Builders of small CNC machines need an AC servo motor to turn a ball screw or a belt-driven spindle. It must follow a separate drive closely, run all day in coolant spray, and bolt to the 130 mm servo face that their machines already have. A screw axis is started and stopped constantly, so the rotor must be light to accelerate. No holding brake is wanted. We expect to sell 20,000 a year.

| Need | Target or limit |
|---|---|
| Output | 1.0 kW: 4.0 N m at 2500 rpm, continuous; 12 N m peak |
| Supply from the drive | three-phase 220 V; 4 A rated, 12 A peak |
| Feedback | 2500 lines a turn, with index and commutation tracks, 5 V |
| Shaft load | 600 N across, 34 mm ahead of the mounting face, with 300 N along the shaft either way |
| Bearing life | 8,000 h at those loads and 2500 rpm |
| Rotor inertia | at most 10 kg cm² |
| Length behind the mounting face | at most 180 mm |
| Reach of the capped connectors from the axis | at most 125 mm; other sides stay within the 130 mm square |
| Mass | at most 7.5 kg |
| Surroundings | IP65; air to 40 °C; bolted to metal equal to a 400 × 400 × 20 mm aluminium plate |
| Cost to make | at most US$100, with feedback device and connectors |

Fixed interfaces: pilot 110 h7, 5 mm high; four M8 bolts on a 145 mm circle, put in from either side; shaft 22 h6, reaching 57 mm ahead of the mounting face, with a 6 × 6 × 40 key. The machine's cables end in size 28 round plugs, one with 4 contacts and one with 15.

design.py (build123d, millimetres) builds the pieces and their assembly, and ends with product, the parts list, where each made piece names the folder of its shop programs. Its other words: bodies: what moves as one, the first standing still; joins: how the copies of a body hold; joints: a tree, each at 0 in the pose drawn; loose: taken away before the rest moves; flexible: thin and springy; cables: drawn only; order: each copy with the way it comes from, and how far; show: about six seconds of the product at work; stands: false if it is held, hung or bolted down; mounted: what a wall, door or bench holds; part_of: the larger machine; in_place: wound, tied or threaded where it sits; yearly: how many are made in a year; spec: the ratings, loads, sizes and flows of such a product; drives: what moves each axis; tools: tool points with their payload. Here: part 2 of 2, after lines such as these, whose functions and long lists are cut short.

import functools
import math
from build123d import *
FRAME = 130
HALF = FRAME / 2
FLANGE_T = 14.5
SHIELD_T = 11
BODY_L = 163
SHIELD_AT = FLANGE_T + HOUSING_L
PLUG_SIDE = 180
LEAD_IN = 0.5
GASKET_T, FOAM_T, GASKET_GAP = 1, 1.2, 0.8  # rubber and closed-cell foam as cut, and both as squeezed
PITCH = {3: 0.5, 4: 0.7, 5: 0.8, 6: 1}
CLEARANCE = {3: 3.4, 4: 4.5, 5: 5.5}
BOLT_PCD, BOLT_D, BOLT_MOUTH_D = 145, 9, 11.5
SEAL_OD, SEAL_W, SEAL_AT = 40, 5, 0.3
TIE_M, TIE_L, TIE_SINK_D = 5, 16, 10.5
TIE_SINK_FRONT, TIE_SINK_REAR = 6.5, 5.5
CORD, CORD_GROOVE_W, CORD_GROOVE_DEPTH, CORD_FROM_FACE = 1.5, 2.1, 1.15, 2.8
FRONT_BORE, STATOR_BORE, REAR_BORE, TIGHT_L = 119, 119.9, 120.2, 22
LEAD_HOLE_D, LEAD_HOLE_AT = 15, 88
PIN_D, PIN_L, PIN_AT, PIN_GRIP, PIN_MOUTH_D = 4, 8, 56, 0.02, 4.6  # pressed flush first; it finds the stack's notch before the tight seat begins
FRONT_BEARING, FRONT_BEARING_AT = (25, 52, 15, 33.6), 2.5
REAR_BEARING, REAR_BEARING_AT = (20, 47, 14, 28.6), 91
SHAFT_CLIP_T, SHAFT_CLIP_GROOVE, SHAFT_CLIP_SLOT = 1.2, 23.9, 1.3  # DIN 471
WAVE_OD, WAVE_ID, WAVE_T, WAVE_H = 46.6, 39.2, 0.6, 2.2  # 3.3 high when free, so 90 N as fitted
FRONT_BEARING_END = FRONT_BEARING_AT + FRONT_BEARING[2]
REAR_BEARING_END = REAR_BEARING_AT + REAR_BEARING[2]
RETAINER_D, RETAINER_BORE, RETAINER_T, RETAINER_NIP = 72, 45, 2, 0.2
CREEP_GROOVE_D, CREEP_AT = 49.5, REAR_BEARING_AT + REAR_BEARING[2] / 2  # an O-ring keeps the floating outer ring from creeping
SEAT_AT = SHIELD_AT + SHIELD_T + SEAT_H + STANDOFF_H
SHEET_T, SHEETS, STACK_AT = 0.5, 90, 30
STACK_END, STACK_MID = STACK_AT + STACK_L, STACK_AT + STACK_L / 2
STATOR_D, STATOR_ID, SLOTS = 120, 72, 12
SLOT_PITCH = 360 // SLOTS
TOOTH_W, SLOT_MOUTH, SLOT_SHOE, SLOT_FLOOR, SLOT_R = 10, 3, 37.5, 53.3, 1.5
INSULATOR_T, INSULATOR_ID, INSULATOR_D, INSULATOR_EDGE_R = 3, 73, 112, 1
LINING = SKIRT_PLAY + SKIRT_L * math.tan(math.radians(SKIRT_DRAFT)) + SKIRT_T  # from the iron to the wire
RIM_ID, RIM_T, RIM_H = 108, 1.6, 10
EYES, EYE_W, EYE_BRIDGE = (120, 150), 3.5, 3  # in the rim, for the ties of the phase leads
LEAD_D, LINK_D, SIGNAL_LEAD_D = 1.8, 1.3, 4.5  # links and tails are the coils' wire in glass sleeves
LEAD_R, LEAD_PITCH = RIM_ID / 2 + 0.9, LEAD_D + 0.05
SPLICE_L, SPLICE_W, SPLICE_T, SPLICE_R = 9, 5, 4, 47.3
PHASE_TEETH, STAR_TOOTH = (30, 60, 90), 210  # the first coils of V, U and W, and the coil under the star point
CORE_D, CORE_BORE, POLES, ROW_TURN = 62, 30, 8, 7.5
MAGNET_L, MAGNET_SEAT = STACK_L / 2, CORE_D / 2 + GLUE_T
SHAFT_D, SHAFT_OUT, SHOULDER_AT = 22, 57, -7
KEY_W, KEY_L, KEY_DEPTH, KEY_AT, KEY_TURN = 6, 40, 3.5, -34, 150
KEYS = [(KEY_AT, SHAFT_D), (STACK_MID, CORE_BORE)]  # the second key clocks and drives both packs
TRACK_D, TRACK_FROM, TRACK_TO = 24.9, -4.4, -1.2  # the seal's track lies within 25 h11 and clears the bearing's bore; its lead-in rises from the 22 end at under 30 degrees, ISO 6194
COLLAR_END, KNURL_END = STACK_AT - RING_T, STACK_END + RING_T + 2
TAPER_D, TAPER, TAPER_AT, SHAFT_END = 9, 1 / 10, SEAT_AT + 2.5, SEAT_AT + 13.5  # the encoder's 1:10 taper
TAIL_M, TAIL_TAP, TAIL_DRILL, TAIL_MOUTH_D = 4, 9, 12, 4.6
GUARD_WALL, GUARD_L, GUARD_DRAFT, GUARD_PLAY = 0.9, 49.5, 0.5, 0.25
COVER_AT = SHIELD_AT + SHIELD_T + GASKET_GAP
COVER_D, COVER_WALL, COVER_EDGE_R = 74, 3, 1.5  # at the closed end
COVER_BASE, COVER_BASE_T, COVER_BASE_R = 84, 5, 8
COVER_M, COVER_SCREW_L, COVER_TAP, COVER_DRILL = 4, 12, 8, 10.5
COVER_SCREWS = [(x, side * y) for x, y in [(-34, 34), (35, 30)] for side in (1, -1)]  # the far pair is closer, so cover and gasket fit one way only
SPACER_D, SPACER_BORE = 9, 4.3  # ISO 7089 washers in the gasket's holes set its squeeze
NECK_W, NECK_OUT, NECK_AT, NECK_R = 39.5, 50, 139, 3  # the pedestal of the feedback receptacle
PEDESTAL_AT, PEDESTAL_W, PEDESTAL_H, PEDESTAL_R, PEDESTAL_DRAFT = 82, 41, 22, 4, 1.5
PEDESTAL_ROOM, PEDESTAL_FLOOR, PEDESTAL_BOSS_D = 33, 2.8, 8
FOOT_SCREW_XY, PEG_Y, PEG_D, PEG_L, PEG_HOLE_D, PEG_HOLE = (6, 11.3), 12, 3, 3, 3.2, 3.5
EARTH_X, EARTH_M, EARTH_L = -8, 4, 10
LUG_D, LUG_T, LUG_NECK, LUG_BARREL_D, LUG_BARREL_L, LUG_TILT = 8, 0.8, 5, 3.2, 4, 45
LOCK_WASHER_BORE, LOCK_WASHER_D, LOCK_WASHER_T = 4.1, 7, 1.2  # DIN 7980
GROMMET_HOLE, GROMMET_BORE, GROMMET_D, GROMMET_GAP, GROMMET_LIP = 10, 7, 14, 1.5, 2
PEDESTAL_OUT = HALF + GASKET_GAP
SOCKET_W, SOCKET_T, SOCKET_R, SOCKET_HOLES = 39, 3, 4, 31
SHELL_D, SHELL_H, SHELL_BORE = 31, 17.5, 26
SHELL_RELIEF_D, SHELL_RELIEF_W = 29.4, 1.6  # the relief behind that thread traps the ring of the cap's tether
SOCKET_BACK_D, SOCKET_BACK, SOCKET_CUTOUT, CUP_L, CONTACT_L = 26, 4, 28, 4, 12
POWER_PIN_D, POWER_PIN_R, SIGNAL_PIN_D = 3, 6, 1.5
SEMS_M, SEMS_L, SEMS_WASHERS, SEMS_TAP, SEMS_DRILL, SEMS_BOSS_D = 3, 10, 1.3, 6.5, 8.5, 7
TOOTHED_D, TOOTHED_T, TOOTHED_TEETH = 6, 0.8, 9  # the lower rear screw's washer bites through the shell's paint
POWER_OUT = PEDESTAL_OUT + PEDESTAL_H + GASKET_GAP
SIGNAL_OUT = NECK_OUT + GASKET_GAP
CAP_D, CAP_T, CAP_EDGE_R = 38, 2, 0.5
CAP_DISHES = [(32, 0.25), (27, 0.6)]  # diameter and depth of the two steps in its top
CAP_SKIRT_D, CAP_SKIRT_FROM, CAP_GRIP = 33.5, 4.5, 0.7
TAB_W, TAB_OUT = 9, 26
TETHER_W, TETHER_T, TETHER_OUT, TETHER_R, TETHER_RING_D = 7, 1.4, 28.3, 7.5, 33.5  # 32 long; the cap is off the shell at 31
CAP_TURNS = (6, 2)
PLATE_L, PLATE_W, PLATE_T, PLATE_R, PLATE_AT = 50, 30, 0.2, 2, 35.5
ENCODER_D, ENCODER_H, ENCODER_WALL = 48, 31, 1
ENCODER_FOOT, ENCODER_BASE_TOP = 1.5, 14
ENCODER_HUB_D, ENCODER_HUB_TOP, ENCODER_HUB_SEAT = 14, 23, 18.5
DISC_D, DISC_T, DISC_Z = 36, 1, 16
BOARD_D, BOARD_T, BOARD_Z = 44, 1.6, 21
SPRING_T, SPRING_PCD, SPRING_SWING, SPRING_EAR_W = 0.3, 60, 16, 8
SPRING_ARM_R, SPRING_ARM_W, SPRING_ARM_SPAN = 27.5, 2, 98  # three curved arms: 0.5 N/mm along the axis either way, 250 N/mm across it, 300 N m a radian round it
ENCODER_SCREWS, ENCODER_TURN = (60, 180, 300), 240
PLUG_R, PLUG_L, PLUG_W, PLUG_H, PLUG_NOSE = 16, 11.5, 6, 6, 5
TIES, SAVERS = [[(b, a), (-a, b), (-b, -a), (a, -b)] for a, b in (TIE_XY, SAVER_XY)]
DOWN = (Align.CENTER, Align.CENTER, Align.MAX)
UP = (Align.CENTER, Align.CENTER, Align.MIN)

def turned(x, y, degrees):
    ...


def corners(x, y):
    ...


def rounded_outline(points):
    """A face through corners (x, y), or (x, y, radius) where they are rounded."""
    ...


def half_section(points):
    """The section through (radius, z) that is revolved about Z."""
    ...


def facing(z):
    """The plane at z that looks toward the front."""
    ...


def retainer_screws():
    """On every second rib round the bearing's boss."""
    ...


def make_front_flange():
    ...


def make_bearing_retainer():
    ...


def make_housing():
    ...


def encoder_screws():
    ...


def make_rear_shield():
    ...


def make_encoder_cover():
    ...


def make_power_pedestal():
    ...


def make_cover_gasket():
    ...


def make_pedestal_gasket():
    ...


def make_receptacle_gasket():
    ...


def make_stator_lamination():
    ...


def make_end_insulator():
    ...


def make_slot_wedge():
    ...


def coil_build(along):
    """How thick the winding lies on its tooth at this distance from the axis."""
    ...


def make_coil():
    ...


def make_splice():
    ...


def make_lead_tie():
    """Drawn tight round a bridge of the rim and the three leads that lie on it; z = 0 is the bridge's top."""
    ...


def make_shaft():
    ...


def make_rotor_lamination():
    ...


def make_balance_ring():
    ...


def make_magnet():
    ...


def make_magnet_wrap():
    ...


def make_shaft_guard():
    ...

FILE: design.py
def make_dust_cap():
    top, bore, skirt = SHELL_H + CAP_T, (SHELL_D - CAP_GRIP) / 2, CAP_SKIRT_D / 2
    with BuildPart() as cap:
        with BuildSketch(Plane.XY.offset(SHELL_H)) as lid:
            Circle(CAP_D / 2)
            with Locations((0, TAB_OUT / 2)):
                SlotOverall(TAB_OUT, TAB_W, rotation=90)
            fillet([v for v in lid.vertices() if abs(Vector(v.X, v.Y).length - CAP_D / 2) < 0.01 and v.Y > 1], 2)
        extrude(amount=CAP_T)
        fillet(cap.faces().sort_by(Axis.Z)[-1].edges(), CAP_EDGE_R)
        revolve(half_section([(bore, CAP_SKIRT_FROM + LEAD_IN), (bore + LEAD_IN, CAP_SKIRT_FROM), (skirt - 0.1, CAP_SKIRT_FROM), (skirt + 0.1, SHELL_H), (bore, SHELL_H)]), Axis.Z)
        for d, depth in CAP_DISHES:
            with Locations((0, 0, top)):
                Cone(d / 2 - depth / 2, d / 2, depth, align=DOWN, mode=Mode.SUBTRACT)
        # the tether loops down to a ring that snaps into the shell's relief; it is moulded in its loop
        with BuildSketch():
            Circle(TETHER_RING_D / 2)
            Circle((SHELL_RELIEF_D - CAP_GRIP) / 2, mode=Mode.SUBTRACT)
        extrude(amount=TETHER_T)
        with BuildSketch(Plane.YZ):
            with Locations((0, top / 2)):
                RectangleRounded(2 * TETHER_OUT, top, TETHER_R)
                RectangleRounded(2 * (TETHER_OUT - TETHER_T), top - 2 * TETHER_T, TETHER_R - TETHER_T, mode=Mode.SUBTRACT)
            with Locations((0.5 - TETHER_RING_D / 2, 0)):
                Rectangle(2 * TETHER_OUT, top, align=(Align.MIN, Align.MIN), mode=Mode.SUBTRACT)
        extrude(amount=TETHER_W / 2, both=True)
    return cap.part


def make_nameplate():
    with BuildPart() as plate:
        with BuildSketch():
            RectangleRounded(PLATE_L, PLATE_W, PLATE_R)
        extrude(amount=PLATE_T)
    return plate.part


# Bought parts

def ball_track(size, play=0):
    """The room that a bearing's balls sweep."""
    bore, outside, width, _ = size
    with BuildPart() as track:
        with Locations((0, 0, width / 2)):
            Torus((bore + outside) / 4, 0.15 * (outside - bore) + play)
    return track.part


def make_inner_ring(size):
    bore, _, width, shoulder = size
    with BuildPart() as ring:
        revolve(half_section([(bore / 2, 0, 1), (shoulder / 2, 0), (shoulder / 2, width), (bore / 2, width, 1)]), Axis.Z)
        add(ball_track(size, 0.03), mode=Mode.SUBTRACT)
    return ring.part


def make_outer_ring(size):
    _, outside, width, shoulder = size
    seal, land, r = shoulder / 2 + 0.05, outside / 2 - 3.5, outside / 2
    with BuildPart() as ring:
        revolve(half_section([(seal, 0.3), (land, 0.3), (land, 0), (r, 0, 1), (r, width, 1), (land, width), (land, width - 0.3), (seal, width - 0.3)]), Axis.Z)
        add(ball_track(size))
    return ring.part


def make_shaft_seal():
    r, h, w = TRACK_D / 2, (SEAL_OD - TRACK_D) / 2, SEAL_W
    case = [(0.93, 0), (1, 0.1), (1, 0.9), (0.93, 1), (0.76, 1), (0.72, 0.95), (0.72, 0.28)]
    lip = [(0.3, 0.28), (0.25, 0.42), (0.3, 0.56), (0.3, 0.76), (0.36, 0.8), (0.36, 0.88), (0.3, 0.95), (0.23, 0.95), (0, 0.72), (0.205, 0.28), (0.22, 0)]
    with BuildPart() as seal:
        with BuildSketch(Plane.XZ):
            add(rounded_outline([(r + a * h, b * w) for a, b in case] + [(r + a * w, b * w) for a, b in lip]))
            with Locations((r + 0.34 * w, 0.66 * w)):
                Circle(0.07 * w)  # the garter spring
        revolve(axis=Axis.Z)
    return seal.part


def o_ring_bore(bore):
    """The next stock size under the groove's floor."""
    return math.floor(bore - 2 * CORD_GROOVE_DEPTH)


def make_o_ring(bore):
    """As stretched into its groove."""
    with BuildPart() as ring:
        Torus(bore / 2 - CORD_GROOVE_DEPTH + CORD / 2, CORD / 2)
    return ring.part


def make_creep_ring():
    """As it lies in its groove round the rear bearing."""
    with BuildPart() as ring:
        Torus((CREEP_GROOVE_D - CORD) / 2, CORD / 2)
    return ring.part


def make_shaft_circlip():
    inner, lug, band, hole, wide, gap = SHAFT_CLIP_GROOVE / 2, 4.4, 3, 2, 4, 4.2
    across = (gap + wide) / 2
    with BuildPart() as ring:
        with BuildSketch() as flat:
            with Locations((0, 0.2 * band)):
                Circle(inner + 0.8 * band)
            with Locations((-across, -0.6 * inner), (across, -0.6 * inner)):
                Rectangle(wide, inner + lug, align=(Align.CENTER, Align.MAX))
            Circle(inner + lug, mode=Mode.INTERSECT)
            Circle(inner, mode=Mode.SUBTRACT)
            Rectangle(gap, inner + 2 * lug, align=(Align.CENTER, Align.MAX), mode=Mode.SUBTRACT)
            fillet(flat.vertices(), 0.15 * band)
            down = math.sqrt((inner + lug - hole) ** 2 - across**2)
            with Locations((-across, -down), (across, -down)):
                Circle(hole / 2, mode=Mode.SUBTRACT)
        extrude(amount=SHAFT_CLIP_T)
    return ring.part


def make_wave_washer():
    wave = (WAVE_H - WAVE_T) / 2
    rims = [Edge.make_spline([(*turned(d / 2, 0, a), wave + wave * math.cos(math.radians(3 * a))) for a in range(0, 360, 10)], periodic=True) for d in (WAVE_ID, WAVE_OD)]
    with BuildPart() as washer:
        extrude(Face.make_surface_from_curves(*rims), amount=WAVE_T, dir=(0, 0, 1))
    return washer.part


def make_key():
    with BuildPart() as key:
        with BuildSketch():
            SlotOverall(KEY_L, KEY_W)
        extrude(amount=KEY_W)
        chamfer(key.faces().filter_by(Plane.XY).edges(), 0.3)
    return key.part


def make_pin():
    with BuildPart() as pin:
        Cylinder(PIN_D / 2, PIN_L, align=UP)
        chamfer(pin.edges().filter_by(GeomType.CIRCLE), 0.4)
    return pin.part


def shank(size, length):
    r, point = size / 2, 0.12 * size
    return [(0, -length), (r - point, -length), (r, point - length), (r, 0)]


def make_cap_screw(size, length):
    head, key = {4: (7, 3), 5: (8.5, 4)}[size]
    with BuildPart() as screw:
        revolve(half_section([*shank(size, length), (head / 2, 0), (head / 2, 0.9 * size), (head / 2 - 0.08 * size, size), (0, size)]), Axis.Z)
        with BuildSketch(Plane.XY.offset(size)):
            RegularPolygon(key / 2, 6, major_radius=False)
        extrude(amount=-0.55 * size, mode=Mode.SUBTRACT)
    return screw.part


def make_pan_screw(size, length, washers=0):
    """A cross-head pan screw; with washers, a flat and a spring washer are captive under its head."""
    head, high = {3: (5.6, 2.4), 4: (8, 3.1)}[size]
    r, top = head / 2, washers + high
    under = [(3.5, 0), (3.5, 0.5), (r + 0.2, 0.5), (r + 0.2, washers - 0.1), (r - 0.4, washers - 0.1), (r - 0.4, washers)] if washers else []
    with BuildPart() as screw:
        revolve(half_section([*shank(size, length - washers), *under, (r, washers), (r, top, 0.55 * high), (0, top)]), Axis.Z)
        with BuildSketch(facing(top)):
            Rectangle(1.1 * size, 0.3 * size)
            Rectangle(0.3 * size, 1.1 * size)
        extrude(amount=0.55 * high, taper=10, mode=Mode.SUBTRACT)
    return screw.part


def make_bonding_screw():
    """A cross-head pan screw with a toothed washer captive under its head."""
    with BuildPart() as screw:
        with Locations((0, 0, TOOTHED_T)):
            add(make_pan_screw(SEMS_M, SEMS_L))
        with BuildSketch():
            Circle(TOOTHED_D / 2)
            with PolarLocations(TOOTHED_D / 2, TOOTHED_TEETH):
                Rectangle(TOOTHED_D / 4, TOOTHED_T, mode=Mode.SUBTRACT)
        extrude(amount=TOOTHED_T)
    return screw.part


def make_spacer():
    with BuildPart() as spacer:
        Cylinder(SPACER_D / 2, GASKET_GAP, align=UP)
        Hole(SPACER_BORE / 2)
    return spacer.part


def make_lock_washer():
    with BuildPart() as washer:
        Cylinder(LOCK_WASHER_D / 2, LOCK_WASHER_T, align=UP)
        Hole(LOCK_WASHER_BORE / 2)
        with Locations(Location((LOCK_WASHER_D / 2, 0, LOCK_WASHER_T / 2), (30, 0, 0))):
            Box(LOCK_WASHER_D / 2, 0.25, 4 * LOCK_WASHER_T, mode=Mode.SUBTRACT)
    return washer.part


def lug_barrel():
    """The barrel's root, looking along the wire."""
    return Plane(origin=(0, LUG_NECK + 0.5, LUG_BARREL_D / 2), x_dir=(1, 0, 0), z_dir=(0, *turned(1, 0, LUG_TILT)))


def make_earth_lug():
    with BuildPart() as lug:
        with BuildSketch():
            Circle(LUG_D / 2)
            Rectangle(0.8 * LUG_BARREL_D, LUG_NECK + 2, align=(Align.CENTER, Align.MIN))
            Circle(EARTH_M / 2 + 0.15, mode=Mode.SUBTRACT)
        extrude(amount=LUG_T)
        with BuildSketch(lug_barrel()):
            Circle(LUG_BARREL_D / 2)
        extrude(amount=LUG_BARREL_L)
    return lug.part


def make_grommet():
    bore, neck, r = GROMMET_BORE / 2, GROMMET_HOLE / 2, GROMMET_D / 2
    low, high = -GROMMET_LIP, GROMMET_GAP + GROMMET_LIP
    with BuildPart() as grommet:
        revolve(half_section([(bore, low, 0.4), (r, low, 0.8), (r, 0, 0.8), (neck, 0), (neck, GROMMET_GAP), (r, GROMMET_GAP, 0.8), (r, high, 0.8), (bore, high, 0.4)]), Axis.Z)
    return grommet.part


POWER_PINS = [turned(POWER_PIN_R, 0, a) for a in (180, 0, 90, 270)]  # 1 earth, 2 U, 3 V, 4 W
SIGNAL_PINS = [(0, 0), *[turned(4.5, 0, 90 * k + 45) for k in range(4)], *[turned(9, 0, 36 * k) for k in range(10)]]


def make_receptacle(pins, pin_d, earthed=False):
    top, face, thread = SOCKET_T + SHELL_H, SOCKET_T + 3, SOCKET_T + SHELL_RELIEF_W
    with BuildPart() as receptacle:
        with BuildSketch():
            RectangleRounded(SOCKET_W, SOCKET_W, SOCKET_R)
        extrude(amount=SOCKET_T)
        fillet(receptacle.edges().group_by(Axis.Z)[-1], 0.5)
        with GridLocations(SOCKET_HOLES, SOCKET_HOLES, 2, 2):
            Hole(CLEARANCE[SEMS_M] / 2)
        revolve(half_section([(0, -SOCKET_BACK), (SOCKET_BACK_D / 2, -SOCKET_BACK), (SOCKET_BACK_D / 2, 1), (SHELL_RELIEF_D / 2, 1), (SHELL_RELIEF_D / 2, thread), (SHELL_D / 2, thread),
                              (SHELL_D / 2, top - 0.8), (SHELL_D / 2 - 0.8, top), (SHELL_BORE / 2, top), (SHELL_BORE / 2, face), (0, face)]), Axis.Z)
        with Locations((0, SHELL_BORE / 2, face)):
            Box(2.5, 2.4, CONTACT_L, align=UP)  # the key that clocks the plug
        with Locations(*[(x, y, -SOCKET_BACK - CUP_L) for x, y in pins]):
            Cylinder(pin_d / 2, CUP_L + SOCKET_BACK + face + CONTACT_L, align=UP)
        if earthed:  # a brass strap, riveted to the shell's rim, bonds pin 1 to it
            with Locations((-POWER_PIN_R, 0, -SOCKET_BACK)):
                Box(SOCKET_BACK_D / 2 - POWER_PIN_R - 0.3, pin_d - 0.4, 0.8, align=(Align.MAX, Align.CENTER, Align.MAX))
    return receptacle.part


def make_encoder_spring():
    """A ring under the encoder's feet, and three long arms to slotted ears."""
    ring = ENCODER_D / 2 - 1
    with BuildPart() as spring:
        with BuildSketch():
            Circle(ring)
            Circle(ring - 6, mode=Mode.SUBTRACT)
            for a in ENCODER_SCREWS:
                root, swing = a - SPRING_ARM_SPAN, Edge.make_circle(SPRING_PCD / 2, start_angle=a - SPRING_SWING / 2, end_angle=a + SPRING_SWING / 2)
                with Locations(Location((*turned(ring - 1, 0, root), 0), root)):
                    Rectangle(SPRING_ARM_R - ring + 1, SPRING_ARM_W + 1, align=(Align.MIN, Align.CENTER))
                SlotArc(Edge.make_circle(SPRING_ARM_R, start_angle=root, end_angle=a), SPRING_ARM_W)
                SlotArc(swing, SPRING_EAR_W)
                SlotArc(swing, CLEARANCE[SEMS_M], mode=Mode.SUBTRACT)
        extrude(amount=SPRING_T)
    return spring.part


def make_encoder_body():
    r, bore = ENCODER_D / 2, ENCODER_HUB_D / 2 + 0.05
    with BuildPart() as body:
        revolve(half_section([(bore, ENCODER_FOOT), (r, ENCODER_FOOT), (r, ENCODER_BASE_TOP - 3), (r - ENCODER_WALL, ENCODER_BASE_TOP - 3), (r - ENCODER_WALL, ENCODER_BASE_TOP), (bore, ENCODER_BASE_TOP)]), Axis.Z)
        with Locations((0, 0, SPRING_T)):
            with PolarLocations(r - 3.5, 3, ENCODER_SCREWS[0] - SPRING_ARM_SPAN):
                Cylinder(2.5, ENCODER_FOOT, align=UP)  # feet on the spring plate
        with Locations((0, 0, ENCODER_BASE_TOP)):
            with PolarLocations(r - 3.5, 3, 60):
                Cylinder(1.8, BOARD_Z - ENCODER_BASE_TOP, align=UP)  # posts under the board
        with Locations((0, DISC_D / 2 - 3, ENCODER_BASE_TOP)):
            Cylinder(2.5, 1.2, align=UP)  # the infrared lamp
    return body.part


def make_encoder_hub():
    r, cone = ENCODER_HUB_D / 2, TAPER_D / 2
    start, end = TAPER_AT - SEAT_AT, SHAFT_END - SEAT_AT + 1
    narrow, way = cone - (end - start) * TAPER / 2, CLEARANCE[TAIL_M] / 2
    with BuildPart() as hub:
        revolve(half_section([(cone, start), (r, start), (r, ENCODER_BASE_TOP + 0.5), (r + 3, ENCODER_BASE_TOP + 0.5), (r + 3, DISC_Z), (DISC_D / 2, DISC_Z), (DISC_D / 2, DISC_Z + DISC_T),
                              (r, DISC_Z + DISC_T), (r, ENCODER_HUB_TOP), (4, ENCODER_HUB_TOP), (4, ENCODER_HUB_SEAT), (way, ENCODER_HUB_SEAT), (way, end), (narrow, end)]), Axis.Z)
    return hub.part


def make_encoder_board():
    top = BOARD_Z + BOARD_T
    with BuildPart() as board:
        with BuildSketch(Plane.XY.offset(BOARD_Z)):
            Circle(BOARD_D / 2)
            Circle(ENCODER_HUB_D / 2 + 1, mode=Mode.SUBTRACT)
        extrude(amount=BOARD_T)
        with Locations((0, 0, top)):
            with PolarLocations(14.5, 4, 72, 288):
                Box(4, 10, 1.6, align=UP)  # two comparators and two line drivers
            with PolarLocations(19, 8, 54, 288):
                Box(1.3, 2, 0.8, align=UP)
        with Locations((0, DISC_D / 2 - 3, BOARD_Z)):
            Box(8, 7, BOARD_Z - DISC_Z - DISC_T - 0.5, align=DOWN)  # the receivers behind their grating
        with Locations((PLUG_R, 0, top)):
            Box(PLUG_W, PLUG_L, ENCODER_H - top, align=UP)  # the socket looks to the rear, through the cap
        extrude(facing(ENCODER_H) * plug_nose(), PLUG_NOSE, mode=Mode.SUBTRACT)
    return board.part


def plug_nose():
    """The outline of the plug in its socket, with the key on one side."""
    with BuildSketch() as nose:
        with Locations((PLUG_R, 0)):
            Rectangle(PLUG_W - 2.4, PLUG_L - 2)
            Rectangle(PLUG_W / 2 - 0.6, 2, align=(Align.MIN, Align.CENTER))
    return nose.sketch


def make_encoder_plug():
    with BuildPart() as plug:
        with Locations((PLUG_R, 0, ENCODER_H)):
            Box(PLUG_W, PLUG_L, PLUG_H, align=UP)
        fillet(plug.edges().filter_by(Axis.Y).group_by(Axis.Z)[-1], 1)
        extrude(facing(ENCODER_H) * plug_nose(), PLUG_NOSE)
    return plug.part


def make_encoder_cap():
    r, inner, roof = ENCODER_D / 2, ENCODER_D / 2 - ENCODER_WALL, ENCODER_H - ENCODER_WALL
    with BuildPart() as cap:
        revolve(half_section([(inner, ENCODER_BASE_TOP - 3), (r, ENCODER_BASE_TOP - 3), (r, ENCODER_H, 1.5), (4.5, ENCODER_H), (4.5, roof), (inner, roof)]), Axis.Z)
        with Locations((PLUG_R, 0, ENCODER_H)):
            Box(PLUG_W + 0.4, PLUG_L + 0.4, 3 * ENCODER_WALL, mode=Mode.SUBTRACT)
    return cap.part


# Places in the product: x runs from the mounting face to the rear, and the motor lies on a side

def axial(at, turn=0, x=0, y=0, forward=False):
    """A place on or beside the axis; forward turns the piece's +Z to the front."""
    return Plane(origin=(0, 0, HALF), x_dir=(0, 1, 0), z_dir=(1, 0, 0)).location * Location((x, y, at), (0, 0, turn)) * Rot(180 * forward, 0, 0)


def beside(at, out, x=0, y=0, turn=0):
    """A place on the receptacles' side, with +Z outward and +X to the rear."""
    return Plane(origin=(at, -out, HALF), x_dir=(1, 0, 0), z_dir=(0, -1, 0)).location * Location((x, y, 0), (0, 0, turn))


def lying(out):
    """Lays a flat piece along the axis, its underside this far out on +X."""
    return Plane(origin=(out, 0, 0), x_dir=(0, 0, 1), z_dir=(1, 0, 0)).location


TEETH = [k * SLOT_PITCH for k in range(SLOTS)]
*SOCKET_SCREWS, BONDING_SCREW = corners(SOCKET_HOLES / 2, SOCKET_HOLES / 2)
SOCKETS = [(PEDESTAL_AT, POWER_OUT), (NECK_AT, SIGNAL_OUT)]
POLE_TURNS = [KEY_TURN + k * 360 / POLES + (row - 0.5) * ROW_TURN for row in (0, 1) for k in range(POLES)]
FLOOR_OUT = PEDESTAL_OUT + PEDESTAL_FLOOR
SQUEEZE, FOAM_SQUEEZE = (GASKET_T - GASKET_GAP) / 2, (FOAM_T - GASKET_GAP) / 2  # on each side
END_TURN_SLOPE = SLOT_PITCH / 2


def end_turns(along):
    """How far behind the mounting face the rear end turns reach, at this distance from the axis."""
    return STACK_END + INSULATOR_T + coil_build(along)


def on_coil(tooth):
    """A place on the slope of a coil's rear end turns."""
    return axial(end_turns(SPLICE_R), tooth) * Location((SPLICE_R, 0, 0), (0, -END_TURN_SLOPE, 0))


if __name__ == "__main__":
    stator_sheet, rotor_sheet, insulator, wedge, coil = make_stator_lamination(), make_rotor_lamination(), make_end_insulator(), make_slot_wedge(), make_coil()
    splice, lead_tie, key, bonding_screw = make_splice(), make_lead_tie(), make_key(), make_bonding_screw()
    magnet, balance_ring, socket_gasket, dust_cap, spacer = make_magnet(), make_balance_ring(), make_receptacle_gasket(), make_dust_cap(), make_spacer()
    tie_screw, cover_screw, sems = make_cap_screw(TIE_M, TIE_L), make_cap_screw(COVER_M, COVER_SCREW_L), make_pan_screw(SEMS_M, SEMS_L, SEMS_WASHERS)
    assembly = Compound(children=[
        axial(FLANGE_T) * make_housing(),  # Housing-1
        axial(0) * make_front_flange(),  # Front flange-1
        axial(SHIELD_AT) * make_rear_shield(),  # Rear shield-1
        axial(COVER_AT) * make_encoder_cover(),  # Encoder cover-1
        beside(PEDESTAL_AT, PEDESTAL_OUT) * make_power_pedestal(),  # Power pedestal-1
        beside(PLATE_AT, HALF) * make_nameplate(),  # Nameplate-1
        *[axial(STACK_AT + k * SHEET_T) * stator_sheet for k in range(SHEETS)],  # Stator lamination
        axial(STACK_AT, forward=True) * insulator,  # End insulator-1
        axial(STACK_END) * insulator,  # End insulator-2
        *[axial(STACK_MID, a + SLOT_PITCH / 2) * lying(SLOT_SHOE + LINING) * wedge for a in TEETH],  # Slot wedge
        *[axial(STACK_MID, a) * coil for a in TEETH],  # Coil
        on_coil(STAR_TOOTH) * splice,  # Star splice-1
        *[on_coil(tooth) * splice for tooth in PHASE_TEETH],  # Lead splice
        *[axial(STACK_END + RIM_H, a) * Pos(LEAD_R, 0, 0) * lead_tie for a in EYES],  # Lead tie
        beside(PIN_AT, HALF - PIN_L) * make_pin(),  # Stator pin-1
        axial(0, KEY_TURN) * make_shaft(),  # Shaft-1
        *[axial(at, KEY_TURN) * lying(d / 2 - KEY_DEPTH) * key for at, d in KEYS],  # Key
        axial(-SHAFT_OUT, KEY_TURN) * make_shaft_guard(),  # Shaft guard-1
        *[axial(STACK_AT + (k + 1) * SHEET_T, KEY_TURN, forward=True) * rotor_sheet for k in range(SHEETS // 2)],  # Rotor lamination
        *[axial(STACK_MID + k * SHEET_T, KEY_TURN) * rotor_sheet for k in range(SHEETS // 2)],  # Rotor lamination
        *[axial(at) * balance_ring for at in (COLLAR_END, STACK_END)],  # Balance ring
        *[axial(STACK_AT + k // POLES * MAGNET_L, a) * magnet for k, a in enumerate(POLE_TURNS)],  # Magnet
        axial(STACK_AT, KEY_TURN) * make_magnet_wrap(),  # Magnet wrap-1
        axial(FRONT_BEARING_AT) * make_inner_ring(FRONT_BEARING),  # Front bearing inner ring-1
        axial(FRONT_BEARING_AT) * make_outer_ring(FRONT_BEARING),  # Front bearing outer ring-1
        axial(REAR_BEARING_AT) * make_inner_ring(REAR_BEARING),  # Rear bearing inner ring-1
        axial(REAR_BEARING_AT) * make_outer_ring(REAR_BEARING),  # Rear bearing outer ring-1
        axial(FRONT_BEARING_END) * make_bearing_retainer(),  # Bearing retainer-1
        *[axial(FRONT_BEARING_END + RETAINER_T, 0, x, y) * sems for x, y in retainer_screws()],  # Retainer screw
        axial(CREEP_AT) * make_creep_ring(),  # Bearing O-ring-1
        axial(FRONT_BEARING_AT - SHAFT_CLIP_T) * make_shaft_circlip(),  # Shaft circlip-1
        axial(REAR_BEARING_END) * make_wave_washer(),  # Wave washer-1
        axial(SEAL_AT, forward=True) * make_shaft_seal(),  # Shaft seal-1
        axial(FLANGE_T + CORD_FROM_FACE) * make_o_ring(FRONT_BORE),  # Front O-ring-1
        axial(SHIELD_AT - CORD_FROM_FACE) * make_o_ring(REAR_BORE),  # Rear O-ring-1
        *[axial(TIE_SINK_FRONT, 0, x, y, True) * tie_screw for x, y in TIES],  # Flange screw
        *[axial(SHIELD_AT + SHIELD_T - TIE_SINK_REAR, 0, x, y) * tie_screw for x, y in TIES],  # Shield screw
        axial(SEAT_AT, ENCODER_TURN) * make_encoder_spring(),  # Encoder spring plate-1
        axial(SEAT_AT, ENCODER_TURN) * make_encoder_body(),  # Encoder body-1
        axial(SEAT_AT, ENCODER_TURN) * make_encoder_hub(),  # Encoder hub and disc-1
        axial(SEAT_AT, ENCODER_TURN) * make_encoder_board(),  # Encoder board-1
        axial(SEAT_AT, ENCODER_TURN) * make_encoder_plug(),  # Encoder plug-1
        axial(SEAT_AT, ENCODER_TURN) * make_encoder_cap(),  # Encoder cap-1
        axial(SEAT_AT + ENCODER_HUB_SEAT) * cover_screw,  # Encoder hub screw-1
        *[axial(SEAT_AT + SPRING_T, 0, x, y) * sems for x, y in encoder_screws()],  # Encoder screw
        axial(COVER_AT - GASKET_GAP - FOAM_SQUEEZE) * make_cover_gasket(),  # Cover gasket-1
        *[axial(COVER_AT - GASKET_GAP, 0, x, y) * spacer for x, y in COVER_SCREWS],  # Cover spacer
        *[axial(COVER_AT + COVER_BASE_T, 0, x, y) * cover_screw for x, y in COVER_SCREWS],  # Cover screw
        beside(PEDESTAL_AT, HALF - FOAM_SQUEEZE) * make_pedestal_gasket(),  # Pedestal gasket-1
        beside(LEAD_HOLE_AT, PEDESTAL_OUT) * make_grommet(),  # Grommet-1
        *[beside(PEDESTAL_AT, FLOOR_OUT, x, y) * sems for x, y in corners(*FOOT_SCREW_XY)],  # Pedestal screw
        beside(PEDESTAL_AT, FLOOR_OUT, EARTH_X) * make_earth_lug(),  # Earth lug-1
        beside(PEDESTAL_AT, FLOOR_OUT + LUG_T, EARTH_X) * make_lock_washer(),  # Earth washer-1
        beside(PEDESTAL_AT, FLOOR_OUT + LUG_T + LOCK_WASHER_T, EARTH_X) * make_pan_screw(EARTH_M, EARTH_L),  # Earth screw-1
        *[beside(at, out - GASKET_GAP - SQUEEZE) * socket_gasket for at, out in SOCKETS],  # Receptacle gasket
        beside(PEDESTAL_AT, POWER_OUT) * make_receptacle(POWER_PINS, POWER_PIN_D, earthed=True),  # Power receptacle-1
        beside(NECK_AT, SIGNAL_OUT) * make_receptacle(SIGNAL_PINS, SIGNAL_PIN_D),  # Feedback receptacle-1
        *[beside(at, out + SOCKET_T, x, y) * sems for at, out in SOCKETS for x, y in SOCKET_SCREWS],  # Receptacle screw
        *[beside(at, out + SOCKET_T, *BONDING_SCREW) * bonding_screw for at, out in SOCKETS],  # Bonding screw
        beside(PEDESTAL_AT, POWER_OUT + SOCKET_T, turn=CAP_TURNS[0]) * dust_cap,  # Dust cap-1
        beside(NECK_AT, SIGNAL_OUT + SOCKET_T, turn=CAP_TURNS[1]) * dust_cap,  # Dust cap-2
    ])


def copies(piece, count):
    return [f"{piece}-{k + 1}" for k in range(count)]


def spot(radius, angle, at):
    """A point round the axis, in the product's frame."""
    y, z = turned(radius, 0, angle)
    return [at, y, HALF + z]


def way(angle, out=0, around=0, back=0):
    """A direction at that angle round the axis."""
    return [back, *turned(out, around, angle)]


def circling(radius, angle, at, sense=1):
    """A cable's point and heading where it runs round the axis."""
    return spot(radius, angle, at), way(angle, around=sense)


def in_pedestal(x, y, height, heading):
    """A cable's point and heading in the pedestal's own axes."""
    return [PEDESTAL_AT + x, -PEDESTAL_OUT - height, HALF + y], [heading[0], -heading[2], heading[1]]


def coiled(radius, angle, height, rise=0):
    """The same, where it runs clockwise round the pedestal's room."""
    return in_pedestal(*turned(radius, 0, angle), height, (*turned(0, -1, angle), rise))


def cable(d, finish, *points):
    return {"d": d, "finish": finish, "through": [["frame", point, heading] for point, heading in points]}


CUPS = POWER_OUT - SOCKET_BACK - CUP_L - PEDESTAL_OUT  # above the pedestal's foot
BEND = 3 * LEAD_PITCH
SLACK_R, SLACK_LOW, SLACK_HIGH, EARTH_SLACK_R, EARTH_SLACK = 10, 10, 12, 13.5, 7.6
SPLICE_LEVEL, SPLICE_SPAN = end_turns(SPLICE_R) + SPLICE_T / 2, math.degrees(SPLICE_L / 2 / SPLICE_R)

# for V, U and W: the radius of the links, the radius of the tail, the angle of the pin round the pedestal, the colour
LINK_RADII, TAIL_RADII, PIN_TURNS, COLOURS = (39.8, 41.3, 42.8), (48.8, 47.3, 45.8), (-270, -360, -450), ("yellow plastic", "red plastic", "blue plastic")


def phase_lead(k):
    """From its splice onto the insulator's rim, through both ties and out through the grommet: taut, and 18 mm off the rotor.
    All its slack, 40 mm or more, is coiled in the pedestal, so that the receptacle lifts out for soldering."""
    tooth, pin, level, lane = PHASE_TEETH[k], PIN_TURNS[k], STACK_END + RIM_H + (k + 0.5) * LEAD_PITCH, SLACK_R + k * LEAD_PITCH
    x, last = level - PEDESTAL_AT, PLUG_SIDE - 2 * math.degrees(BEND / LEAD_R)
    points = [(spot(SPLICE_R, tooth + SPLICE_SPAN, SPLICE_LEVEL), way(tooth, around=1, back=0.15 * k))]
    points += [circling(LEAD_R, a, level) for a in range(tooth + SLOT_PITCH - 2, EYES[0] - 2, SLOT_PITCH)]
    points += [circling(LEAD_R, a, level) for a in (*EYES, last)]
    points += [in_pedestal(x, 0, -3.5, (0, 0, 1)), in_pedestal(x, 0, GROMMET_GAP + GROMMET_LIP, (0, 0, 1)), in_pedestal(x - 0.8, -BEND - 0.4 * k, SLACK_LOW, (-0.35, -1, 0.2))]
    points += [coiled(lane, -125, SLACK_LOW + 1.1, 0.08), *[coiled(lane, a, SLACK_HIGH) for a in range(-180, pin + 89, -45)]]
    points += [in_pedestal(*turned(POWER_PIN_R, 0, pin), CUPS, (*turned(-0.5, -1, pin), 0.8))]
    return cable(LEAD_D, COLOURS[k], *points)


def lying_wire(radius, first, last, *end):
    """Sleeved wire that leaves a coil and lies on the end turns, to which the varnish bonds it."""
    sense, level = (1 if last > first else -1), end_turns(radius) + LINK_D / 2 + 0.05
    over = [circling(radius, a, level, sense) for a in range(first + sense * SLOT_PITCH // 2, last, sense * SLOT_PITCH // 2)]
    return cable(LINK_D, "white plastic", (spot(radius, first, end_turns(radius)), way(first, around=sense, back=0.3)), *over, *end)


def coil_link(first, radius):
    """Joins a coil to the next of its phase, three teeth on."""
    last = first - 3 * SLOT_PITCH + 3
    return lying_wire(radius, first - 3, last + 6, (spot(radius, last, end_turns(radius)), way(last, around=-1, back=-0.3)))


def star_tail(first, radius):
    """From the last coil of a phase to the star point."""
    return lying_wire(radius, first, STAR_TOOTH - 12, (spot(radius, STAR_TOOTH - SPLICE_SPAN, SPLICE_LEVEL + radius / 4 - SPLICE_R / 4), way(STAR_TOOTH, around=1)))


def coil_start(tooth):
    """From a phase's first coil into its splice."""
    return cable(LINK_D, "white plastic", (spot(SPLICE_R, tooth - 12, end_turns(SPLICE_R) - 3), way(tooth, around=0.3, back=1)), (spot(SPLICE_R, tooth - SPLICE_SPAN, SPLICE_LEVEL), way(tooth, around=1)))


LUG_MOUTH = lug_barrel().offset(LUG_BARREL_L).origin
earth_lead = cable(LEAD_D, "green plastic", in_pedestal(EARTH_X, LUG_MOUTH.Y, PEDESTAL_FLOOR + LUG_MOUTH.Z, (0.3, 1, 0.7)), coiled(EARTH_SLACK_R, 95, EARTH_SLACK + 1.6),
                   *[coiled(EARTH_SLACK_R, a, EARTH_SLACK) for a in (30, -15, -60)], in_pedestal(-3.5, -8.5, EARTH_SLACK, (-0.7, 0.7, 0.1)), in_pedestal(*POWER_PINS[0], CUPS, (0, 0.4, 1)))

# The encoder's lead lies in one flat loop behind the encoder, 150 mm long: it is plugged in with the cover held beside the motor.
SIGNAL_BEND, LOOP_R, LOOP_AT, PLUG_AT = 3 * SIGNAL_LEAD_D, 28, BODY_L - COVER_WALL - 3.5, SEAT_AT + ENCODER_H + PLUG_H / 2
SIGNAL_CUPS = SIGNAL_OUT - SOCKET_BACK - CUP_L
PLUG_MOUTH = turned(PLUG_R, -PLUG_L / 2, ENCODER_TURN)
signal_lead = cable(SIGNAL_LEAD_D, "grey plastic", (spot(SIGNAL_CUPS, PLUG_SIDE, NECK_AT), [0, 1, 0]), (spot(SIGNAL_CUPS - SIGNAL_BEND, PLUG_SIDE, (NECK_AT + LOOP_AT) / 2), [1, 0.45, 0]),
                    (spot(SIGNAL_CUPS - 2 * SIGNAL_BEND, PLUG_SIDE, LOOP_AT), [0, 1, 0]), (spot(0, 0, LOOP_AT), [0, 1, 0]), ([LOOP_AT - 1, LOOP_R / 2, HALF + LOOP_R / 2], [-0.1, 0, 1]),
                    circling(LOOP_R, 90, PLUG_AT + 2), ([PLUG_AT, -0.75 * LOOP_R, HALF + 0.25 * LOOP_R], [0, 0, -1]), ([PLUG_AT, PLUG_MOUTH[0], HALF + PLUG_MOUTH[1]], way(ENCODER_TURN, around=1)))

STATOR_SHEETS, ROTOR_SHEETS, MAGNETS = copies("Stator lamination", SHEETS), copies("Rotor lamination", SHEETS), copies("Magnet", 2 * POLES)
COILS, WEDGES, SPLICES, LEAD_TIES = copies("Coil", SLOTS), copies("Slot wedge", SLOTS), [*copies("Lead splice", 3), "Star splice-1"], copies("Lead tie", len(EYES))
PACKS, TIGHT_SHEETS = {"front pack": ROTOR_SHEETS[:SHEETS // 2], "rear pack": ROTOR_SHEETS[SHEETS // 2:]}, round(TIGHT_L / SHEET_T)
SOCKET_SCREW_COPIES = copies("Receptacle screw", 2 * len(SOCKET_SCREWS))
ENCODER = ["Encoder spring plate-1", "Encoder body-1", "Encoder hub and disc-1", "Encoder board-1", "Encoder cap-1"]
ENCODER_NAME = "optical incremental encoder 48 mm, 2500 lines with index and 8 pole commutation, 5 V 0.2 A, line drivers, 9 mm taper hub"
SEMS = {"bought": "pan head screw M3x10 with captive spring and flat washers, GB 9074.4", "material": "steel", "finish": "zinc steel", "grams": 1.1,
        "threads": [{"male": True, "d": SEMS_M, "pitch": PITCH[SEMS_M], "from": [0, 0, 0], "to": [0, 0, SEMS_WASHERS - SEMS_L]}]}
BONDING = {**SEMS, "bought": "pan head screw M3x10 with captive toothed washer, GB 9074.2", "grams": 0.9,
           "threads": [{**SEMS["threads"][0], "to": [0, 0, TOOTHED_T - SEMS_L]}]}
SPLICE = {"bought": "parallel crimp splice 2.5 mm2 in a glass sleeve", "material": "copper, tinned", "finish": "white plastic", "grams": 0.8}
FRONT, REAR, SIDE = [-1, 0, 0], [1, 0, 0], [0, -1, 0]


def put(names, side, travel):
    return {"put": [names] if isinstance(names, str) else names, "from": side, "travel": travel}


product = {
    "name": "AC servo motor, 130 frame, 1 kW",
    "yearly": 20000,
    "pieces": {
        "Housing": {"folder": "housing", "material": "aluminium 6063-T6", "finish": "#26262a paint"},
        "Front flange": {"folder": "front_flange", "material": "aluminium A380", "finish": "#26262a paint"},  # its mounting face and pilot are bare and bright
        "Rear shield": {"folder": "rear_shield", "material": "aluminium A380", "finish": "#26262a paint"},
        "Encoder cover": {"folder": "encoder_cover", "material": "aluminium A380", "finish": "#26262a paint"},
        "Power pedestal": {"folder": "power_pedestal", "material": "aluminium A380", "finish": "#26262a paint"},
        "Nameplate": {"folder": "nameplate", "material": "aluminium 1050-H14", "finish": "aluminium"},
        "Stator lamination": {"folder": "stator_lamination", "material": "electrical steel M400-50A", "finish": "steel"},
        "End insulator": {"folder": "end_insulator", "material": "PA6-GF30 V0", "finish": "#e8e0c8 plastic"},
        "Slot wedge": {"folder": "slot_wedge", "material": "PET", "finish": "white plastic"},
        "Shaft": {"folder": "shaft", "material": "steel C45", "finish": "bright steel"},
        "Rotor lamination": {"folder": "rotor_lamination", "material": "electrical steel M400-50A", "finish": "steel"},
        "Balance ring": {"folder": "balance_ring", "material": "steel DC01", "finish": "zinc steel"},
        "Bearing retainer": {"folder": "bearing_retainer", "material": "steel DC01", "finish": "zinc steel"},
        "Shaft guard": {"folder": "shaft_guard", "material": "LDPE", "finish": "#e4e4d4 plastic", "flexible": True},
        "Dust cap": {"folder": "dust_cap", "material": "TPE", "finish": "#303034 plastic"},
        "Cover gasket": {"folder": "cover_gasket", "material": "foam", "finish": "black rubber"},
        "Pedestal gasket": {"folder": "pedestal_gasket", "material": "foam", "finish": "black rubber"},
        "Receptacle gasket": {"folder": "receptacle_gasket", "material": "rubber NBR", "finish": "black rubber"},
        "Coil": {"bought": "enamelled copper wire 0.85 mm, grade 2, class 155, 8.1 m wound in 58 turns", "material": "copper", "finish": "copper", "grams": 41},
        "Star splice": SPLICE,
        "Lead splice": SPLICE,
        "Lead tie": {"bought": "cable tie 2.5 x 100, PA46, 150 C, 80 N", "material": "PA46", "finish": "natural white nylon", "grams": 0.2, "flexible": True},
        "Magnet": {"bought": "crowned arc magnet NdFeB N38SH, R31.05 x 42 deg x 4 x 22.5, nickel plated", "material": "neodymium", "finish": "nickel", "grams": 12.6},
        "Magnet wrap": {"bought": "resin-impregnated glass banding tape 0.15 x 15, half lapped", "material": "glass fibre tape", "finish": "#c8b878 plastic", "grams": 5.4},
        "Key": {"bought": "parallel key DIN6885 A 6 x 6 x 40, steel C45", "material": "steel C45", "finish": "bright steel", "grams": 10.9},
        "Stator pin": {"bought": f"ISO2338 {PIN_D}x{PIN_L}"},
        "Front bearing inner ring": {"bought": "BEARING 6205-2RS C3", "material": "bearing steel 100Cr6", "finish": "bright steel"},
        "Front bearing outer ring": {"bought": "BEARING 6205-2RS C3", "material": "bearing steel 100Cr6", "finish": "bright steel"},
        "Rear bearing inner ring": {"bought": "BEARING 6204-2RS C3", "material": "bearing steel 100Cr6", "finish": "bright steel"},
        "Rear bearing outer ring": {"bought": "BEARING 6204-2RS C3", "material": "bearing steel 100Cr6", "finish": "bright steel"},
        "Shaft circlip": {"bought": "shaft circlip DIN 471 25 x 1.2, groove 23.9 x 1.3", "material": "spring steel", "finish": "blackened spring steel", "grams": 1.8, "flexible": True},
        "Wave washer": {"bought": "wave spring washer for bearing 6204, 46.6 x 39.2 x 0.6, 90 N", "material": "spring steel", "finish": "bright steel", "grams": 2.3, "flexible": True},
        "Shaft seal": {"bought": "rotary shaft seal 25 x 40 x 5, type A, nbr", "material": "rubber", "finish": "black rubber", "grams": 8.5},
        "Front O-ring": {"bought": f"ORING {o_ring_bore(FRONT_BORE)}x{CORD}"},
        "Rear O-ring": {"bought": f"ORING {o_ring_bore(REAR_BORE)}x{CORD}"},
        "Bearing O-ring": {"bought": f"ORING {CREEP_GROOVE_D - 2 * CORD}x{CORD}"},
        "Flange screw": {"bought": f"ISO4762 M{TIE_M}x{TIE_L} with locking patch", "finish": "zinc steel"},
        "Shield screw": {"bought": f"ISO4762 M{TIE_M}x{TIE_L} with locking patch", "finish": "zinc steel"},
        "Cover screw": {"bought": f"ISO4762 M{COVER_M}x{COVER_SCREW_L} with locking patch", "finish": "zinc steel"},
        "Cover spacer": {"bought": f"ISO7089 M{COVER_M}"},
        "Encoder hub screw": {"bought": f"ISO4762 M{TAIL_M}x{COVER_SCREW_L} with locking patch"},
        "Earth screw": {"bought": f"ISO7045 M{EARTH_M}x{EARTH_L}"},
        "Earth washer": {"bought": "spring lock washer M4, DIN 7980, square section, 4.1 x 7 x 1.2", "material": "zinc steel", "finish": "zinc steel", "grams": 0.2},
        "Earth lug": {"bought": "angled crimp ring terminal M4, bare, 0.5-1.5 mm2", "material": "copper, tinned", "finish": "tin", "grams": 0.6},
        "Encoder screw": SEMS,
        "Pedestal screw": SEMS,
        "Receptacle screw": SEMS,
        "Retainer screw": SEMS,
        "Bonding screw": BONDING,
        "Grommet": {"bought": "rubber grommet for a 10 mm hole, 10 x 7, 1.5 mm panel", "material": "rubber", "finish": "black rubber", "grams": 0.7, "flexible": True},
        "Power receptacle": {"bought": "circular flange receptacle, shell size 28, 4 pins, pin 1 bonded to the shell, solder cups, 500 V 25 A, IP65", "material": "zinc alloy shell, PPS insert, brass pins", "finish": "#26262a paint", "grams": 52},
        "Feedback receptacle": {"bought": "circular flange receptacle, shell size 28, 15 pins, solder cups, 10 A, IP65", "material": "zinc alloy shell, PPS insert, brass pins", "finish": "#26262a paint", "grams": 54},
        "Encoder spring plate": {"bought": ENCODER_NAME, "material": "stainless spring steel 301", "finish": "stainless steel", "grams": 3},
        "Encoder body": {"bought": ENCODER_NAME, "material": "aluminium", "finish": "aluminium", "grams": 65},
        "Encoder hub and disc": {"bought": ENCODER_NAME, "material": "brass hub, glass disc", "finish": "brass", "grams": 23},
        "Encoder board": {"bought": ENCODER_NAME, "material": "FR4", "finish": "green", "grams": 7},
        "Encoder plug": {"bought": "keyed crimp plug, 2 x 7 ways at 1.25 mm, 1 A", "material": "PA66", "finish": "white plastic", "grams": 1},
        "Encoder cap": {"bought": ENCODER_NAME, "material": "PC", "finish": "black plastic", "grams": 5.5},
    },
    "bodies": {
        "frame": ["Housing-1"],
        "rotor": ["Shaft-1", *copies("Key", 2), *ROTOR_SHEETS, *copies("Balance ring", 2), *MAGNETS, "Magnet wrap-1", "Front bearing inner ring-1", "Rear bearing inner ring-1",
                  "Shaft circlip-1", "Encoder hub and disc-1", "Encoder hub screw-1"],
        "guard": ["Shaft guard-1"],
    },
    "joins": [
        # the strip comes with a bonding varnish, and the stator's stack and both of the rotor's packs are baked
        *[[a, b, "glue"] for stack in (STATOR_SHEETS, *PACKS.values()) for a, b in zip(stack, stack[1:])],
        *[[sheet, "Housing-1", "press"] for sheet in STATOR_SHEETS[:TIGHT_SHEETS]],  # shrunk in, with the housing at 150 C
        *[[sheet, "Housing-1", "glue"] for sheet in STATOR_SHEETS[TIGHT_SHEETS + 1:]],  # one-part epoxy for 180 C, 8500 mm2
        # the wound stator is dipped and baked, which bonds all that touches; one partner is named for each piece
        ["End insulator-1", STATOR_SHEETS[0], "glue"], ["End insulator-2", STATOR_SHEETS[-1], "glue"],
        *[[name, "End insulator-2", "glue"] for name in COILS], *[[name, f"End insulator-{2 - k % 2}", "glue"] for k, name in enumerate(WEDGES)],
        *[[name, COILS[tooth // SLOT_PITCH], "glue"] for name, tooth in zip(SPLICES, (*PHASE_TEETH, STAR_TOOTH))],
        *[[name, "End insulator-2", "tie"] for name in LEAD_TIES],
        ["Stator pin-1", "Housing-1", "press"], ["Nameplate-1", "Housing-1", "glue"], ["Encoder plug-1", "Encoder board-1", "press"],
        *[[name, "Shaft-1", "press"] for name in [*ROTOR_SHEETS, *copies("Balance ring", 2), *copies("Key", 2), "Front bearing inner ring-1", "Rear bearing inner ring-1"]],
        *[[name, ROTOR_SHEETS[(1 + 2 * (k // POLES)) * SHEETS // 4], "glue"] for k, name in enumerate(MAGNETS)],  # each lies on 45 sheets
        *[["Magnet wrap-1", name, "glue"] for name in MAGNETS],
        ["Shaft seal-1", "Front flange-1", "press"], ["Front bearing outer ring-1", "Front flange-1", "press"],
        ["Dust cap-1", "Power receptacle-1", "press"], ["Dust cap-2", "Feedback receptacle-1", "press"],  # the tethers' rings stay in the shells' reliefs; the caps pull off by hand
    ],
    "joints": [
        {"name": "shaft", "type": "hinge", "on": "frame", "moves": "rotor", "at": [0, 0, HALF], "axis": REAR},
        {"name": "guard", "type": "slide", "on": "rotor", "moves": "guard", "at": [-SHAFT_OUT, 0, HALF], "axis": FRONT, "range": [0, 60], "loose": True},
    ],
    "drives": [{"joint": "shaft", "by": ["Coil-1", "Magnet-1"], "rated": 4, "peak": 12, "speed": 2500 * 6, "brake": False}],
    "tools": [{"on": "Shaft-1", "at": [KEY_AT, 0, HALF], "payload_kg": 60}],
    "stands": False, "mounted": ["Front flange-1"],
    "part_of": "CNC machine",
    # Supply: the separate servo drive gives 3 x 220 V PWM, 4 A rated and 12 A peak, and 5 V at 0.2 A for the encoder.
    # Power receptacle (25 A pins, 1 mm2 PTFE leads): 1 earth to the lug on the housing, 2 U, 3 V, 4 W.
    # Each phase runs through four coils in series to the star splice: 1.0 ohm; 73 V between lines at 1000 rpm; 1.0 N m an ampere at the shaft, hot and at full speed.
    # Feedback receptacle, one screened lead of 14 cores from the encoder's plug: 1 screen, 2 +5 V, 3 0 V,
    # 4 to 6 A, B, Z, 7 to 9 their complements, 10 to 12 U, V, W, 13 to 15 their complements.
    # Flange, shield, pedestal and cover are earthed through their bare joint faces and spacers. The power receptacle's shell is strapped
    # to pin 1, and on each receptacle a bonding screw's toothed washer bites through the paint.
    # The motor has no brake and no fan; fuses, current limit, overload trip and emergency stop are in the drive.
    "cables": [
        *[phase_lead(k) for k in range(3)],
        earth_lead,
        signal_lead,
        *[coil_start(tooth) for tooth in PHASE_TEETH],
        *[coil_link(tooth - 3 * SLOT_PITCH * k, radius) for tooth, radius in zip(PHASE_TEETH, LINK_RADII) for k in range(3)],
        *[star_tail(tooth + 3 * SLOT_PITCH, radius) for tooth, radius in zip(PHASE_TEETH, TAIL_RADII)],
    ],
    "order": [
        {"group": "stator", "steps": [
            {"put": STATOR_SHEETS[:1]}, *[put(sheet, REAR, 5) for sheet in STATOR_SHEETS[1:]],
            put("End insulator-1", FRONT, 30), put("End insulator-2", REAR, 30),
            {"put": COILS, "in_place": "wound"}, put(WEDGES, REAR, 65), put(SPLICES, REAR, 10), {"put": LEAD_TIES, "in_place": "tied"}]},
        *[{"group": name, "steps": [{"put": pack[:1]}, *[put(sheet, REAR, 5) for sheet in pack[1:]]]} for name, pack in PACKS.items()],
        {"group": "rotor", "steps": [
            {"put": ["Shaft-1"]}, put("Balance ring-1", REAR, 105), put("Key-2", way(KEY_TURN, out=1), 10),
            put("@front pack", REAR, 105), put("@rear pack", REAR, 80), put("Balance ring-2", REAR, 60),
            *[put(name, way(a, out=1), 10) for name, a in zip(MAGNETS, POLE_TURNS)],
            {"put": ["Magnet wrap-1"], "in_place": "wound"}, put(["Rear bearing inner ring-1", "Rear bearing outer ring-1"], REAR, 45)]},
        {"group": "front end", "steps": [
            {"put": ["Front flange-1"]}, put(["Front bearing inner ring-1", "Front bearing outer ring-1"], REAR, 25),
            put("Bearing retainer-1", REAR, 10), put(copies("Retainer screw", 4), REAR, 15), put("Front O-ring-1", REAR, 12),
            put("@rotor", REAR, 90), put("Shaft circlip-1", FRONT, 65), put("Shaft seal-1", FRONT, 65)]},
        {"group": "rear end", "steps": [{"put": ["Rear shield-1"]}, put("Rear O-ring-1", FRONT, 15), put("Wave washer-1", FRONT, 20), put("Bearing O-ring-1", FRONT, 15)]},
        {"group": "pedestal", "steps": [{"put": ["Power pedestal-1"]}, put("Grommet-1", SIDE, 28)]},
        {"group": "cover", "steps": [
            {"put": ["Encoder cover-1"]}, put("Receptacle gasket-2", SIDE, 5), put("Feedback receptacle-1", SIDE, 15), put([*SOCKET_SCREW_COPIES[3:], "Bonding screw-2"], SIDE, 30)]},
        {"put": ["Housing-1"]}, put("Stator pin-1", SIDE, 10), put("@stator", REAR, 90),
        # the leads are drawn through and soldered while both ends of the housing are open
        put("Pedestal gasket-1", SIDE, 5), put("@pedestal", SIDE, 10), put(copies("Pedestal screw", 4), SIDE, 30),
        put("Earth lug-1", SIDE, 25), put("Earth washer-1", SIDE, 25), put("Earth screw-1", SIDE, 30),
        put("Receptacle gasket-1", SIDE, 5), put("Power receptacle-1", SIDE, 15), put([*SOCKET_SCREW_COPIES[:3], "Bonding screw-1"], SIDE, 30),
        put("@front end", FRONT, 120), put(copies("Flange screw", 4), FRONT, 30),
        put("@rear end", REAR, 45), put(copies("Shield screw", 4), REAR, 25),
        put(ENCODER, REAR, 20), put("Encoder hub screw-1", REAR, 30), put(copies("Encoder screw", 3), REAR, 45),
        put("Cover gasket-1", REAR, 40), put(copies("Cover spacer", 4), REAR, 40), put("Encoder plug-1", REAR, 10), put("@cover", REAR, 45), put(copies("Cover screw", 4), REAR, 60),
        put("Key-1", way(KEY_TURN, out=1), 10), put("Nameplate-1", SIDE, 5), put("Shaft guard-1", FRONT, 55), put(copies("Dust cap", 2), SIDE, 25),
    ],
    "show": [
        {"move": {"guard": 60}, "seconds": 1},
        {"move": {"shaft": 90}, "seconds": 0.8}, {"move": {"shaft": -90}, "seconds": 1},
        {"move": {"shaft": 1440}, "seconds": 3.2, "steady": True},
    ],
    "spec": {
        "size": [BODY_L + SHAFT_OUT + GUARD_WALL, None, FRAME],
        "grams": 6800,
        "mates": [["Front flange-1", f"PCD {BOLT_PCD}"]],
        "volts": 220, "watts": 1000, "ip": 65,
        "loads": [{"joint": "shaft", "newton_metres": 12}, {"on": "Shaft-1", "newtons": 600, "way": [0, 0, -1], "at": [KEY_AT, 0, HALF]}],
    },
}
